Schools, field clinics and small laboratories without reliable power spin samples in hand-cranked bench centrifuges. They need a swing-out rotor for four 15 ml conical tubes, supplied with clear, reusable tubes. The tubes hang upright for filling and swing level when the crank turns, so that sediment gathers in the tip.

The rotor fits an existing drive. Its upright spindle is 8 mm across, plain and unthreaded, with one 3 mm pin standing out on one side. The crank can put 0.5 N m on the spindle, driving or braking. The rotor must go on and off by hand, without tools, and must not lift straight off once locked. Users also spin moulded tubes with caps up to 22 mm across and 12 mm high.

After use everything is washed, wiped with 70% ethanol or autoclaved. Whatever holds the tubes must lift out without tools.

The maker is a small laboratory-ware works. It can pay for one set of tools, without spares, and about ten minutes of bench labour a rotor.

| Target | Value |
|---|---|
| Yearly volume | 5,000 rotors |
| Tubes | 4 x 15 ml, 17 mm across, 120 mm long with any cap |
| Force at the tube's tip | at least 1,300 g at 3,000 rpm, the top speed |
| Strength | at top speed, with samples of 1.2 g/ml, no more than a third of yield in any part that carries a tube |
| Circle swept in use | at most 340 mm |
| Hang below the spindle's pin | at most 90 mm |
| Mass without tubes | at most 80 g, for quick starts by hand |
| Grip on a seated tube | at least 10 mm |
| Cleaning | 121 °C steam, 70% ethanol, detergent |
| Works cost with tubes | at most 20 euros |

---

## What the spin asks for

At 3,000 rpm the rotor turns at 314 rad/s. For 1,300 g the tube's tip must run at a radius of 1,300 / (1.118e-6 × 3,000²) = 129 mm or more. The swept circle allows 170 mm.

A full tube weighs about 30 g: 12 g of glass, which stays clear in steam, and 18 g of sample. Its centre of mass runs at about 84 mm, so it pulls with 0.030 × 0.084 × 314² = 250 N. I estimate 95 N more for the parts that carry it. One station therefore pulls with 345 N, or 173 N on each of two pivots. Opposite stations cancel in the middle of the frame.

## Where the pivots go

A tube 120 mm long swings its mouth inward as its tip goes out. I put the pivot 58 mm from the spindle and 89 mm above the tube's tip. The tip then runs at 147 mm and the mouth stops 27 mm from the axis. The frame needs an open fork there, and its throat starts at 18.5 mm. Moving the pivots 10 mm inward would put the mouth at 17 mm, where the sheet is closed.

The fork's gap is 23.9 mm wide, so a 22 mm cap passes. The tube's centre of mass lies below the pivot, so gravity brings it back upright. By 300 rpm it stands within about 7 degrees of level, and no stop is needed in running.

## Choices at the centre and at the pivots

| Question | Options | Decision |
|---|---|---|
| Frame | milled from solid; four forks joined at the centre; one bent sheet | One sheet. Milling 5,000 frames works against the cost aim. Separate forks add four joints, each carrying 345 N. |
| Pivot | pins moulded on the tube holder; a metal ring on two pins | Ring. Plastic pins at 10 MPa would need to be 6 mm thick, and in closed holes the holder could not lift out. |
| Hub's long side | above the frame; below it | Below. The holders' tips then hang 79 mm under the spindle's pin. With the pin above the frame it would be over 98 mm. |
| Lock | nut; straight slot; bayonet | Bayonet. The spindle has no thread, and a straight slot drives the rotor but lets it lift off. |

## A cross that the pull tries to bend

The cross is 1.52 mm stainless 420, hardened, with eight upright cheeks. The pivots lie below the sheet, so the pull bends the centre. Each cheek rises 1.5 mm above the sheet's top face, which puts the pivot 2.74 mm below mid-sheet. The moment is 345 × 2.74 = 945 N mm. Cheeks of the same height, level with the top, would make it 4.24 mm and 1,463 N mm.

I estimate a local peak of 395 MPa, against a third of yield of about 417. That is still to be tested. A 1.2 mm sheet would save mass, but even if stress rose only in inverse proportion to thickness it would reach 500 MPa.

## Ring and stubs

The ring is 3 mm wire with a 20.2 mm bore. Half the pull acts on each half of the ring, centred 7.4 mm from the pivot axis, and is shared by two ends. The ring carries about 341 N, so the moment is 341 / 2 × 7.4 / 2 = 630 N mm. At the ground flat the section modulus is 2.5 mm³, which gives about 250 MPa. A third of yield is about 253 MPa for 17-4PH as welded. Wire of 2.5 mm would see over 400 MPa. The butt weld lies 30 degrees from a stub, where bending has dropped to about a fifth.

Each stub is 2.5 mm thick and turns in a 2.7 mm hole. With the ring slid fully to one side, the lever from the head to mid-sheet is 1.26 mm: 173 × 1.26 / 1.53 = 142 MPa. The notch at the head's 0.2 mm root raises this about 1.8 times, to some 256 MPa, just over the ring's limit of 253. The root needs a larger radius, with the hole's edge eased to clear it.

## A sleeve that hangs on wire

The sleeve's body passes the ring with 0.3 mm of play. Its shoulder is hollowed to fit the wire, so the load spreads over about 75 mm² instead of a line: 315 / 75 = 4.2 MPa. The wall is 0.95 to 1.2 mm along the body and 0.8 mm at the top of the taper. A hard rubber cushion beds the glass tip 5.5 mm above the sleeve's end. The tube stands 13 mm above the collar for the fingers.

The full bore runs down to 27 mm above the sleeve's end. A moulded tube with straight sides and a 22 mm cone is at its full width down to 5.5 + 22 = 27.5 mm, so it too reaches the cushion. In a bore that ended at 33.5 mm it would stop about 5 mm higher. A 22 mm cap would then clear the throat's corners by less than 0.1 mm when central, and side play can use that up: 0.25 mm at the pivots and 0.15 mm in the ring make 0.4 mm. With the tube on the cushion the cap stays out of the corners and has (23.9 - 22) / 2 = 0.95 mm on each side, more than that play and the tube's own 0.25 mm in the bore together. The taper outside starts at 28 mm, to keep its wall, and the body is 19.2 mm across there. The deeper bore so adds less than 0.1 g and 1 N to a station, and the sums for the ring and the sleeve's neck stand.

## Keeping the hub down

The spindle's pin enters a 3.4 mm slot, runs across over a 3.5 mm hook and ends in a dovetail pocket as the rotor drops. The pocket's flanks lean 20 degrees. At 0.5 N m the pin draws the hub down with about 500 / 5.4 × tan 20° = 34 N, less friction. At rest the hook keeps the pin captive until the rotor is raised and turned back.

## Materials and processes

| Piece | Material | Process | What it asks of the shape |
|---|---|---|---|
| Cross, 1 | stainless steel 420 | progressive die, then hardened | one thickness; 2.3 mm bend radius; reliefs at the bend ends |
| Hub, 1 | PP-GF30 | injection moulded round the cross, bore finished to size | 1 degree of draft; slot entry open along the pull; a slide for the cross leg and pocket |
| Ring, 4 | stainless steel 17-4PH | wire bent and butt-welded, flats ground | parallel flats |
| Stub, 8 | stainless steel 17-4PH | cold-headed | one plain head |
| Sleeve, 4 | medical PP, a homopolymer that yields at 36 MPa or more | injection moulded | slight draft; parting at the collar |
| Cushion, 4 | EPDM | compression moulded | parting at the rim |
| Tube, 4 | borosilicate glass 3.3 | drawn in the flame from tubing | even 1 mm wall; round tip |

All six materials bear the autoclave and ethanol. There are no screws, nuts or springs to buy. Sheet, wire and glass tubing come in as stock.

## Order of assembly

1. Gauge the cross and mould the hub round it.
2. Push a stub into each cheek from inside the fork.
3. Slide each ring between its two heads. With the heads pushed back there is 0.5 mm to spare.
4. Press the heads onto the flats and laser-weld them from above and below.
5. Drop in the sleeves, then the cushions.
6. Spin at top speed inside a guard, with dummy loads heavier than full tubes, and reject lasting bends and cracked beads.
7. Stand the tubes in the sleeves.

## Check against the brief

| Target | Verdict |
|---|---|
| 5,000 a year | planned for one set of press and moulding tools, but not shown: cycle times for 5,000 crosses and 20,000 sleeves have to be worked out; output to be tested |
| Four 15 ml tubes, capped or bare | met by the sums, for bare and capped tubes: each glass tube holds 17.8 ml to the rim; the bore is 17.3 mm at its narrowest before the taper, and deep enough for straight-sided moulded tubes to reach the cushion; 22 mm caps pass the 23.9 mm gap. Capped moulded tubes are still to be tested in the bore |
| 1,300 g | met: 1,480 g |
| A third of yield | not met yet: the stub's root is just over the limit by the sum and needs a larger radius; cross, ring and sleeve neck are all close to the limit and still to be tested |
| Swept circle, 340 mm | met: 305 mm |
| Hang below the pin, 90 mm | met: 79 mm |
| Mass, 80 g | missed: 105 g |
| Grip, 10 mm | met: 13 mm |
| On and off by hand, locked | met by the bayonet's shape; forces to be tested |
| Holders lift out | met: the sleeves only rest in their rings |
| Cleaning | met by choice of materials, but bleach must be kept off the stainless steel |
| Cost and bench time | not costed; the single stamped frame, the moulded-on hub and the lack of fasteners serve them. Piece prices, tools and the minutes for each step have to be added up before release |

The mass is the price of strength: thinner sheet and wire would break the stress limit. Before release the buyer must say whether 105 g still starts quickly enough. The sleeve's neck is estimated at 11 MPa, where a third of yield is 36 / 3 = 12 MPa, so it has only about 1 MPa in hand. That yield is for 23 °C and falls as the plastic warms, so a hot clinic can use the margin up. The buyer must name the warmest room, and the neck has to be worked out for it and thickened if it fails. A torn neck throws a glass tube, so the sleeve is moulded in a homopolymer that yields at 36 MPa or more. The edges of the stub welds depend on a sound bead. A failed one frees a loaded sleeve at speed, so step 6 overloads them all; by how much has to be worked out before release. A sleeve pushed inward by hand meets the hub at about 55 degrees.

design.py (build123d, millimetres) builds the pieces and their assembly, and ends with product, the parts list, where each made piece names the folder of its shop programs. Its other words: bodies: what moves as one, the first standing still; joins: how the copies of a body hold; joints: a tree, each at 0 in the pose drawn; holds_by: the pair that keeps a setting, or hand, or load; lifts_off: kept on by its weight, or free to be pulled out; stops: copies that meet at the end of a range; order: each copy with the way it comes from, and how far; show: about six seconds of the product at work; stands: false if it is held, hung or bolted down; mounted: what a wall, door or bench holds; comes_out: pulls right out; spins: how it spins; part_of: the larger machine; yearly: how many are made in a year; spec: the ratings, loads, sizes and flows of such a product.

FILE: design.py
"""Four-place swing-out rotor for a hand centrifuge: 4 x 15 ml, 3000 rpm."""
from math import acos, asin, atan2, cos, hypot, pi, radians, sin, sqrt, tan

from build123d import *


# Rotor
STATIONS = (0, 90, 180, 270)
PIVOT_RADIUS = 58
TOP_RPM = 3000

# Glass tube, 15 ml conical
TUBE_D = 17
TUBE_WALL = 1
TUBE_PROUD = 13
TUBE_LENGTH = 120  # as the standard 15 ml tube
TUBE_CONE = 34
TUBE_TIP_R = 3.5

# Sleeve, from its tip up
SLEEVE_TIP_R = 6.3
TAPER_TOP = 28
SHOULDER = 96
SLEEVE_LENGTH = 112.5
BODY_D_LOW, BODY_D_HIGH = 19.2, 19.9
COLLAR_D_LOW, COLLAR_D_HIGH = 22.7, 22.9
BAND_D, BAND_HEIGHT = 23.2, 3.5
MOUTH_D = 19.6
LIP_R, NECK_R = 0.5, 2.5
COVE_ANGLE = 65  # the shoulder is hollowed to the ring's wire, this far round from its crown
BORE_D_LOW, BORE_D_HIGH, BORE_END = 17.3, 17.5, 27  # standard hole for a 15 ml tube, which allows no more draft; deep enough for a moulded tube with straight sides and a 22 mm cone
LEAD_IN_D, LEAD_IN_Z, LEAD_IN_HEIGHT = 19.3, 95.5, 2.5  # funnel from the mouth into the bore
FLOOR = 1.8

# Cushion under the tube's tip
CUSHION_TOP, CUSHION_R = 8.5, 0.4

# Pivot ring and its stubs
WIRE_D = 3  # carries the pull at top speed at under a third of its yield as welded
RING_BORE = 20.2
WELD_FLAT = 0.5  # depth of the flat that a stub's head is welded to
JOINT_ANGLE = 30
STUB_D, STUB_LENGTH, STUB_END_R = 2.5, 5.5, 1
HEAD_D, HEAD_HEIGHT, HEAD_R = 4, 1.1, 0.2  # thrust shoulder and weld face
SIDE_PLAY = 0.25  # each side

# Cross; lengths run along a fork from the spindle's axis
SHEET = 1.52  # carries the pull at top speed at under a third of its yield
BEND_R, BEND_K = 2.3, 0.43
CHEEK_HEIGHT = 10
CHEEK_RISE = 1.5  # not quite level: this shortens the lever by which the pull bends the centre
THROAT, THROAT_R = 18.5, 7
NOTCH_R = 2  # round root of the gap between two forks, on the diagonal
KNEE_R = 12
BEND_END = 29
RELIEF_WIDTH, RELIEF_DEPTH, RELIEF_R = 2, 0.9, 0.85  # notch at the bend's end, where a slit would tear and crack
PIVOT_HOLE_D = STUB_D + 0.2
BOSS_D, BOSS_HEIGHT = 5.8, 0.3
KEY_SQUARE, KEY_R = 11, 3.5  # square hole that keys the hub

# Hub
RIM_D, RIM_HEIGHT, RIM_CHAMFER = 17, 4.5, 1.2
BARREL_D, BARREL_LENGTH = 14, 26
HUB_DRAFT = 1
HUB_CHAMFER = 0.6
SPINDLE_BORE = 8  # H7, on the drive's spindle
FLANGE_HEIGHT, FLANGE_R = 1.5, 1  # under the cross

# Bayonet for the spindle's radial drive pin: up the entry, across over the hook, and up into a dovetail pocket
DRIVE_PIN_D = 3
SLOT_WIDTH, SLOT_R = DRIVE_PIN_D + 0.4, 0.5
BAYONET_TURN = 65
HOOK_HEIGHT = 3.5  # keeps the pin captive until the rotor is lifted and turned back
POCKET_HEIGHT, POCKET_LEAN = 3.5, 20  # driving or braking, the pin bears on a flank that draws the hub down

RING_R = (RING_BORE + WIRE_D) / 2
STUB_Y = RING_R + WIRE_D / 2 - WELD_FLAT
CHEEK_IN = STUB_Y + HEAD_HEIGHT + SIDE_PLAY + BOSS_HEIGHT
CHEEK_OUT = CHEEK_IN + SHEET
PIVOT_DROP = CHEEK_HEIGHT / 2 - CHEEK_RISE
FLAT_EDGE = CHEEK_IN - BEND_R
BEND_DROP = BEND_R + SHEET
BEND_WIDTH = pi / 2 * (BEND_R + BEND_K * SHEET)
BEND_START = FLAT_EDGE + NOTCH_R * sqrt(2)
KNEE = BEND_START + BEND_WIDTH + CHEEK_HEIGHT - BEND_DROP
PIVOT_Z = SHOULDER - WIRE_D / 2
CROSS_Z = PIVOT_Z + PIVOT_DROP
HUB_END = -SHEET - BARREL_LENGTH
TUBE_TOP = SLEEVE_LENGTH + TUBE_PROUD
SEAT_Z = TUBE_TOP - TUBE_LENGTH
SPIN_RADIUS = PIVOT_RADIUS + PIVOT_Z - SEAT_Z

# A cheek's outline as (length, height from the top of the cross, corner radius)
CHEEK_END = PIVOT_RADIUS + CHEEK_HEIGHT / 2
CHEEK = [
    (BEND_END, -BEND_DROP, 0),
    (BEND_END, -BEND_DROP - RELIEF_DEPTH, RELIEF_R),
    (BEND_END + RELIEF_WIDTH, -BEND_DROP - RELIEF_DEPTH, RELIEF_R),
    (BEND_END + RELIEF_WIDTH, 0, RELIEF_R),
    (CHEEK_END, CHEEK_RISE, CHEEK_HEIGHT / 2 - 0.1),
    (CHEEK_END, CHEEK_RISE - CHEEK_HEIGHT, CHEEK_HEIGHT / 2 - 0.1),
    (KNEE, -CHEEK_HEIGHT, KNEE_R),
    (BEND_START + BEND_WIDTH, -BEND_DROP, 0),
]


def tip_points(tip_r, top_r, top_z, base=0):
    """A round tip and the cone that is tangent to it: the pole, a point on the arc, the tangent point, the cone's top."""
    centre = base + tip_r
    slope = atan2(top_z - centre, top_r) - acos(tip_r / hypot(top_r, top_z - centre))
    arc = [(tip_r * cos(a), centre + tip_r * sin(a)) for a in ((slope - radians(90)) / 2, slope)]
    return [(0, base), *arc, (top_r, top_z)]


TUBE_TIP = tip_points(TUBE_TIP_R, TUBE_D / 2, TUBE_CONE)
TUBE_ROOM = tip_points(TUBE_TIP_R - TUBE_WALL, TUBE_D / 2 - TUBE_WALL, TUBE_CONE, TUBE_WALL)
SLEEVE_TIP = tip_points(SLEEVE_TIP_R, BODY_D_LOW / 2, TAPER_TOP)
SLEEVE_ROOM = tip_points(SLEEVE_TIP_R - FLOOR, BORE_D_LOW / 2, BORE_END, FLOOR)


def round_corners(sketch, corners):
    for x, y, radius in corners:
        if radius:
            fillet(sketch.vertices().sort_by_distance((x, y, 0))[0], radius)


def make_cross():
    """Stamped and spring-hardened cross with four forks; the origin is the middle of its top face."""
    with BuildPart() as cheek:
        with BuildSketch(Plane.XZ.offset(-CHEEK_OUT)) as side:
            Polygon(*[corner[:2] for corner in CHEEK[::-1]], align=None)
            round_corners(side, CHEEK)
        extrude(amount=SHEET)
        with BuildSketch(Plane.YZ.offset(BEND_START)):
            with Locations((FLAT_EDGE, -BEND_DROP)):
                Circle(BEND_DROP)
                Circle(BEND_R, mode=Mode.SUBTRACT)
                Rectangle(BEND_DROP, BEND_DROP, align=Align.MIN, mode=Mode.INTERSECT)
        extrude(amount=BEND_END - BEND_START)
        # The cheek's lower edge runs out through the bend at 45 degrees
        with BuildSketch(Plane.YZ.offset(BEND_START), mode=Mode.PRIVATE) as run_out:
            with Locations((FLAT_EDGE, -BEND_DROP)):
                Rectangle(2 * BEND_DROP, 2 * BEND_DROP, align=Align.MIN)
        add(Solid.extrude_linear_with_rotation(run_out.sketch.face(), (BEND_START, FLAT_EDGE, -BEND_DROP), (BEND_WIDTH, 0, 0), -90), mode=Mode.SUBTRACT)
        # Embossed thrust face for the stub
        for face, mode in ((CHEEK_IN, Mode.ADD), (CHEEK_OUT, Mode.SUBTRACT)):
            seat = Plane((PIVOT_RADIUS, face, -PIVOT_DROP), z_dir=(0, -1, 0))
            with Locations(seat):
                Cone(BOSS_D / 2 + BOSS_HEIGHT, BOSS_D / 2, BOSS_HEIGHT, align=(Align.CENTER, Align.CENTER, Align.MIN), mode=mode)
        with Locations(seat):
            Hole(PIVOT_HOLE_D / 2)
    with BuildPart() as cross:
        with BuildSketch() as centre:
            Rectangle(2 * BEND_END, 2 * FLAT_EDGE)
            Rectangle(2 * FLAT_EDGE, 2 * BEND_END)
            with PolarLocations(FLAT_EDGE * sqrt(2) + NOTCH_R, len(STATIONS), 45):
                Circle(NOTCH_R, mode=Mode.SUBTRACT)
            with PolarLocations(THROAT, len(STATIONS)):
                RectangleRounded(PIVOT_RADIUS, 2 * FLAT_EDGE, THROAT_R, align=(Align.MIN, Align.CENTER), mode=Mode.SUBTRACT)
            RectangleRounded(KEY_SQUARE, KEY_SQUARE, KEY_R, rotation=45, mode=Mode.SUBTRACT)
        extrude(amount=-SHEET)
        with PolarLocations(0, len(STATIONS)):
            add([cheek.part, cheek.part.mirror(Plane.XZ)])
    return cross.part


def bayonet_entry():
    """The slot by which the drive pin comes in, up to the cross leg."""
    height = HOOK_HEIGHT + SLOT_WIDTH
    with BuildPart() as entry:
        with BuildSketch(Plane.YZ.rotated((0, 0, 90 - BAYONET_TURN))):
            with Locations((0, HUB_END)):
                Trapezoid(SLOT_WIDTH + 2 * height * tan(radians(HUB_DRAFT)), height, 90 - HUB_DRAFT, align=(Align.CENTER, Align.MIN))
        extrude(amount=RIM_D)
    return entry.part


def bayonet_window(reach):
    """The bayonet's cross leg and pocket, out to reach from the axis; the driving pin points along +y and lies in the pocket's front corner."""
    seat_r, spread = DRIVE_PIN_D / 2 + 0.05, POCKET_HEIGHT * tan(radians(POCKET_LEAN))
    front = seat_r / tan(radians(45 - POCKET_LEAN / 2)) - spread
    back, entry = front - SLOT_WIDTH, SLOT_WIDTH / 4 - BARREL_D / 2 * sin(radians(BAYONET_TURN))
    floor = HUB_END + HOOK_HEIGHT
    neck = floor + SLOT_WIDTH
    roof = neck + POCKET_HEIGHT
    outline = [(entry, floor, 0), (front, floor, seat_r), (front, neck, SLOT_R), (front + spread, roof, seat_r),
               (back - spread, roof, seat_r), (back, neck, SLOT_R), (entry, neck, 0)]
    with BuildPart() as window:
        with BuildSketch(Plane.YZ.rotated((0, 0, 90)).offset(SLOT_WIDTH / 2)) as side:
            Polygon(*[corner[:2] for corner in outline], align=None)
            round_corners(side, outline)
        extrude(amount=reach - SLOT_WIDTH / 2)
    return window.part


def make_hub():
    """Moulded over the cross, whose origin it shares."""
    slope = tan(radians(HUB_DRAFT))
    flange_z = -SHEET - FLANGE_HEIGHT
    bayonet = [bayonet_entry(), bayonet_window(RIM_D)]
    with BuildPart() as hub:
        with BuildSketch(Plane.XZ) as section:
            Polygon(
                (SPINDLE_BORE / 2, HUB_END), (BARREL_D / 2 - slope * (flange_z - HUB_END), HUB_END), (BARREL_D / 2, flange_z),
                (RIM_D / 2 - slope * FLANGE_HEIGHT, flange_z), (RIM_D / 2, -SHEET), (RIM_D / 2, 0),
                (RIM_D / 2 - slope * RIM_HEIGHT, RIM_HEIGHT), (SPINDLE_BORE / 2, RIM_HEIGHT), align=None)
            chamfer(section.vertices().group_by(Axis.Y)[-1], RIM_CHAMFER)
            chamfer(section.vertices().group_by(Axis.Y)[0], HUB_CHAMFER)
            round_corners(section, [(BARREL_D / 2, flange_z, FLANGE_R)])
        revolve(axis=Axis.Z)
        # Room for the sheet
        with BuildSketch():
            Circle(RIM_D)
            RectangleRounded(KEY_SQUARE, KEY_SQUARE, KEY_R, rotation=45, mode=Mode.SUBTRACT)
        extrude(amount=-SHEET, mode=Mode.SUBTRACT)
        add(bayonet, mode=Mode.SUBTRACT)
    return hub.part


def make_ring():
    """Butt-welded wire hoop with a flat for each stub."""
    with BuildPart() as ring:
        Torus(RING_R, WIRE_D / 2)
        Box(3 * RING_R, 2 * STUB_Y, 2 * WIRE_D, mode=Mode.INTERSECT)
    return ring.part


def make_stub():
    """Headed weld stud; the origin is the middle of its weld face."""
    with BuildPart() as stub:
        with BuildSketch(Plane.XZ) as section:
            Rectangle(HEAD_D / 2, HEAD_HEIGHT, align=Align.MIN)
            Rectangle(STUB_D / 2, HEAD_HEIGHT + STUB_LENGTH, align=Align.MIN)
            fillet(section.vertices().group_by(Axis.X)[-1], HEAD_R)
            round_corners(section, [(STUB_D / 2, HEAD_HEIGHT, HEAD_R), (STUB_D / 2, HEAD_HEIGHT + STUB_LENGTH, STUB_END_R)])
        revolve(axis=Axis.Z)
    return stub.part


def make_sleeve():
    """Moulded bucket; the origin is its tip."""
    band_z = SLEEVE_LENGTH - BAND_HEIGHT
    inner, outer = radians(COVE_ANGLE), asin((2 * RING_R - COLLAR_D_LOW) / WIRE_D)
    cove = [(RING_R - WIRE_D / 2 * sin(a), PIVOT_Z + WIRE_D / 2 * cos(a)) for a in (inner, (inner + outer) / 2, outer)]
    neck = (BODY_D_HIGH / 2, cove[0][1] - (cove[0][0] - BODY_D_HIGH / 2) * tan(inner))
    with BuildPart() as sleeve:
        with BuildSketch(Plane.XZ) as section:
            with BuildLine():
                ThreePointArc(*SLEEVE_TIP[:3])
                Polyline(*SLEEVE_TIP[2:], neck, cove[0])
                ThreePointArc(*cove)
                Polyline(
                    cove[2], (COLLAR_D_HIGH / 2, band_z), (BAND_D / 2, band_z),
                    (BAND_D / 2, SLEEVE_LENGTH), (MOUTH_D / 2, SLEEVE_LENGTH), (LEAD_IN_D / 2, LEAD_IN_Z + LEAD_IN_HEIGHT),
                    (BORE_D_HIGH / 2, LEAD_IN_Z), *SLEEVE_ROOM[:1:-1])
                ThreePointArc(*SLEEVE_ROOM[:3])
                Line(SLEEVE_ROOM[0], SLEEVE_TIP[0])
            make_face()
            fillet(section.vertices().group_by(Axis.Y)[-1], LIP_R)
            round_corners(section, [(*neck, NECK_R)])
        revolve(axis=Axis.Z)
    return sleeve.part


def make_cushion():
    """Rubber cup, 85 Shore A, that lies in the sleeve's tip and beds the tube; it shares the sleeve's origin"""
    with BuildPart() as cushion:
        for tip, base, mode in ((SLEEVE_ROOM, 0, Mode.ADD), (TUBE_TIP, SEAT_Z, Mode.SUBTRACT)):
            with BuildSketch(Plane.XZ.shift_origin((0, 0, base))):
                with BuildLine():
                    ThreePointArc(*tip[:3])
                    Polyline(*tip[2:], (0, tip[3][1]), tip[0])
                make_face()
            revolve(axis=Axis.Z, mode=mode)
        split(bisect_by=Plane.XY.offset(CUSHION_TOP), keep=Keep.BOTTOM)
        fillet(cushion.faces().sort_by(Axis.Z)[-1].edges(), CUSHION_R)
    return cushion.part


def make_tube():
    """Conical glass tube with a fire-polished rim; the origin is its tip."""
    rim_z = TUBE_LENGTH - TUBE_WALL / 2
    outer, inner = (TUBE_D / 2, rim_z), (TUBE_D / 2 - TUBE_WALL, rim_z)
    with BuildPart() as tube:
        with BuildSketch(Plane.XZ):
            with BuildLine():
                for tip, rim in ((TUBE_TIP, outer), (TUBE_ROOM, inner)):
                    ThreePointArc(*tip[:3])
                    Polyline(*tip[2:], rim)
                ThreePointArc(outer, ((TUBE_D - TUBE_WALL) / 2, TUBE_LENGTH), inner)
                Line(TUBE_TIP[0], TUBE_ROOM[0])
            make_face()
        revolve(axis=Axis.Z)
    return tube.part


if __name__ == "__main__":
    cross, hub, ring, stub = make_cross(), make_hub(), make_ring(), make_stub()
    sleeve, cushion, tube = make_sleeve(), make_cushion(), make_tube()
    places = [Rot(0, 0, angle) * Pos(PIVOT_RADIUS, 0, 0) for angle in STATIONS]
    assembly = Compound(children=[
        Pos(0, 0, CROSS_Z) * cross,  # Cross-1
        Pos(0, 0, CROSS_Z) * hub,  # Hub-1
        *[place * Pos(0, 0, PIVOT_Z) * ring for place in places],  # Ring
        *[place * Pos(0, side * STUB_Y, PIVOT_Z) * Rot(-side * 90, 0, 0) * stub for place in places for side in (1, -1)],  # Stub
        *[place * sleeve for place in places],  # Sleeve
        *[place * cushion for place in places],  # Cushion
        *[place * Pos(0, 0, SEAT_Z) * tube for place in places],  # Tube
    ])

UP = [0, 0, 1]
NUMBERS = range(1, len(STATIONS) + 1)
OUTWARD = {n: Vector(1, 0, 0).rotate(Axis.Z, angle) for n, angle in zip(NUMBERS, STATIONS)}
TANGENT = {n: OUTWARD[n].cross(Vector(UP)) for n in NUMBERS}
PIVOT = {n: OUTWARD[n] * PIVOT_RADIUS + Vector(0, 0, PIVOT_Z) for n in NUMBERS}
STUBS = {n: (f"Stub-{2 * n - 1}", f"Stub-{2 * n}") for n in NUMBERS}
SWING_IN = -55.5  # pushed inward, the sleeve meets the hub
SWING_OUT = 90  # no stop: the pull of spinning ends the swing; by hand it tips on, and an empty ring turns all round
SPAN = 2 * (PIVOT_RADIUS + RING_R) + WIRE_D
SLEEVE_LIFT = SHOULDER + 5
TUBE_LIFT = SLEEVE_LENGTH - SEAT_Z + 5
STATION_PULL, TUBE_PULL = 345, 250  # N at top speed, with 15 ml of 1.2 g/ml
TUBE_GRIP = [PIVOT_RADIUS + TUBE_D / 2, 0, TUBE_TOP - TUBE_PROUD / 2]
COLLAR_GRIP = [PIVOT_RADIUS + COLLAR_D_HIGH / 2, 0, (CROSS_Z + SLEEVE_LENGTH) / 2]
TIP_GRIP = [PIVOT_RADIUS - SLEEVE_TIP_R, 0, SLEEVE_TIP_R]


def swung(angle):
    return {f"swing {n}": angle for n in NUMBERS}


product = {
    "name": "Swing-out rotor for a hand centrifuge, 4 x 15 ml",
    "yearly": 5000,
    "part_of": "hand centrifuge",
    "stands": False,
    "mounted": ["Hub-1"],  # locked to the drive's spindle by its bayonet
    "pieces": {
        "Cross": {"folder": "cross", "material": "stainless steel 420", "finish": "polished stainless steel"},
        "Hub": {"folder": "hub", "material": "PP-GF30", "finish": "black plastic"},
        "Ring": {"folder": "ring", "material": "stainless steel 17-4PH", "finish": "polished stainless steel"},
        "Stub": {"folder": "stub", "material": "stainless steel 17-4PH", "finish": "polished stainless steel"},
        "Sleeve": {"folder": "sleeve", "material": "PP medical", "finish": "black plastic"},
        "Cushion": {"folder": "cushion", "material": "rubber EPDM", "finish": "black rubber"},
        "Tube": {"folder": "tube", "material": "borosilicate glass 3.3", "finish": "clear"},
    },
    "bodies": {
        "rotor": ["Cross-1", "Hub-1"],
        **{f"ring {n}": [f"Ring-{n}", *STUBS[n]] for n in NUMBERS},
        **{f"sleeve {n}": [f"Sleeve-{n}", f"Cushion-{n}"] for n in NUMBERS},
        **{f"tube {n}": [f"Tube-{n}"] for n in NUMBERS},
    },
    "joins": [
        ["Hub-1", "Cross-1", "overmould"],
        # Each stub's head is laser-welded to its flat, right through from above and below; the beads lie between wire and head
        *[[stub, f"Ring-{n}", "weld"] for n in NUMBERS for stub in STUBS[n]],
        *[[f"Cushion-{n}", f"Sleeve-{n}", "rests"] for n in NUMBERS],
    ],
    "joints": [
        *[{"name": f"swing {n}", "type": "hinge", "on": "rotor", "moves": f"ring {n}", "at": PIVOT[n], "axis": TANGENT[n],
           "range": [SWING_IN, SWING_OUT], "holds_by": "load"} for n in NUMBERS],
        *[{"name": f"sleeve lift {n}", "type": "turn-slide", "on": f"ring {n}", "moves": f"sleeve {n}", "at": PIVOT[n], "axis": UP,
           "range": [0, SLEEVE_LIFT], "lifts_off": True, "comes_out": True} for n in NUMBERS],
        *[{"name": f"tube lift {n}", "type": "turn-slide", "on": f"sleeve {n}", "moves": f"tube {n}", "at": PIVOT[n], "axis": UP,
           "range": [0, TUBE_LIFT], "lifts_off": True, "comes_out": True} for n in NUMBERS],
    ],
    "stops": [{"joint": f"swing {n}", "at": SWING_IN, "between": [f"Sleeve-{n}", "Hub-1"]} for n in NUMBERS],
    "spins": {"axis": UP, "at": [0, 0, CROSS_Z]},
    "order": [
        {"put": ["Cross-1"]},
        {"put": ["Hub-1"], "from": UP, "travel": 35},
        *[{"put": [stub], "from": TANGENT[n] * side, "travel": 8} for n in NUMBERS for stub, side in zip(STUBS[n], (1, -1))],
        *[{"put": [f"Ring-{n}"], "from": OUTWARD[n], "travel": 25} for n in NUMBERS],
        {"put": [f"Sleeve-{n}" for n in NUMBERS], "from": UP, "travel": SLEEVE_LIFT + 5},
        {"put": [f"Cushion-{n}" for n in NUMBERS], "from": UP, "travel": SLEEVE_LENGTH + 5},
        {"put": [f"Tube-{n}" for n in NUMBERS], "from": UP, "travel": TUBE_LIFT},
    ],
    "show": [
        {"move": {"tube lift 4.slide": TUBE_LIFT}, "seconds": 0.7},
        {"move": {"tube lift 4.slide": 0}, "seconds": 0.7},
        {"move": {"spin": 360, **swung(SWING_OUT)}, "seconds": 1.6},
        {"move": {"spin": 1080}, "seconds": 1.6, "steady": True},
        {"move": {"spin": 1440, **swung(0)}, "seconds": 1.6},
    ],
    "spec": {
        "size": [SPAN, SPAN, TUBE_TOP],
        "grams": 153,  # with four empty tubes
        "rpm": TOP_RPM,
        "rcf": round(1.118e-6 * SPIN_RADIUS * TOP_RPM ** 2, -1),  # at the tube's tip; 1300 x g is passed at 2810 rpm
        "mates": [["Sleeve-1", "tube 15 hole"]],  # a capped tube of 120 stands on the cushion and swings level, clear of the cross
        "wetted": [f"Tube-{n}" for n in NUMBERS],
        "meets": ["water", "ethanol", "autoclave"],  # all pieces; bleach is kept off the stainless steel
        "range_c": [2, 121],  # 121 at rest, in the autoclave
        # At top speed. The sleeves then lie level; as they hang, the tube's pull runs down the sleeve and is held at the stubs
        "loads": [
            *[{"on": stub, "newtons": STATION_PULL / 2, "way": OUTWARD[n]} for n in NUMBERS for stub in STUBS[n]],
            *[{"on": f"Tube-{n}", "newtons": TUBE_PULL, "way": [0, 0, -1]} for n in NUMBERS],
            *[{"on": stub, "newtons": TUBE_PULL / 2, "way": UP} for n in NUMBERS for stub in STUBS[n]],
        ],
        # The sleeve's forces are with an empty tube in it; the spinning is done at the drive's crank
        "acts": [
            {"act": "turn rotor into its bayonet", "mate": "spindle", "grip": "Cross-1", "at": [0, 0, CROSS_Z],
             "by": ["weight", "drive pin rubbing in the cross leg"], "curve": [[0, 2.5], [BAYONET_TURN, 2.5]], "source": "worked"},
            {"act": "bucket hang", "joint": "sleeve lift 1.slide", "from": SLEEVE_LIFT, "to": 0, "grip": "Sleeve-1", "at": COLLAR_GRIP, "hold": "Cross-1",
             "by": ["weight", ["Sleeve-1", "Ring-1"]], "curve": [[SLEEVE_LIFT, -0.19], [0, -0.19]], "source": "worked"},
            {"act": "lift sleeve tip to check the swing", "joint": "swing 1", "from": 0, "to": 90, "grip": "Sleeve-1", "at": TIP_GRIP, "hold": "Cross-1",
             "by": ["weight", ["Stub-1", "Cross-1"], ["Stub-2", "Cross-1"]], "curve": [[0, 0], [30, 0.03], [60, 0.053], [90, 0.061]], "source": "worked"},
            {"act": "tube into hole", "joint": "tube lift 1.slide", "from": TUBE_LIFT, "to": 0, "grip": "Tube-1", "at": TUBE_GRIP, "hold": "Sleeve-1",
             "by": ["weight", ["Tube-1", "Sleeve-1"]], "curve": [[TUBE_LIFT, -0.12], [0, -0.12]], "source": "worked"},
            {"act": "tube from hole", "joint": "tube lift 1.slide", "from": 0, "to": TUBE_LIFT, "grip": "Tube-1", "at": TUBE_GRIP, "hold": "Sleeve-1",
             "by": ["weight", ["Tube-1", "Sleeve-1"]], "curve": [[0, 0.12], [TUBE_LIFT, 0.12]], "source": "worked"},
            {"act": "lift sleeve from ring", "joint": "sleeve lift 1.slide", "from": 0, "to": SLEEVE_LIFT, "grip": "Sleeve-1", "at": COLLAR_GRIP,
             "hold": "Cross-1", "by": ["weight", ["Sleeve-1", "Ring-1"]], "curve": [[0, 0.19], [SLEEVE_LIFT, 0.19]], "source": "worked"},
            {"act": "raise rotor and turn it out of its bayonet", "mate": "spindle", "grip": "Cross-1", "at": [0, 0, CROSS_Z],
             "by": ["drive pin rubbing on the hook"], "curve": [[0, 2.5], [BAYONET_TURN, 2.5]], "source": "worked"},
            {"act": "lift", "mate": "spindle", "grip": "Cross-1", "at": [0, 0, CROSS_Z], "by": ["weight"],  # once the bayonet is undone
             "curve": [[0, 0], [1, 1.5], [35, 1.5]], "source": "worked"},
        ],
    },
}
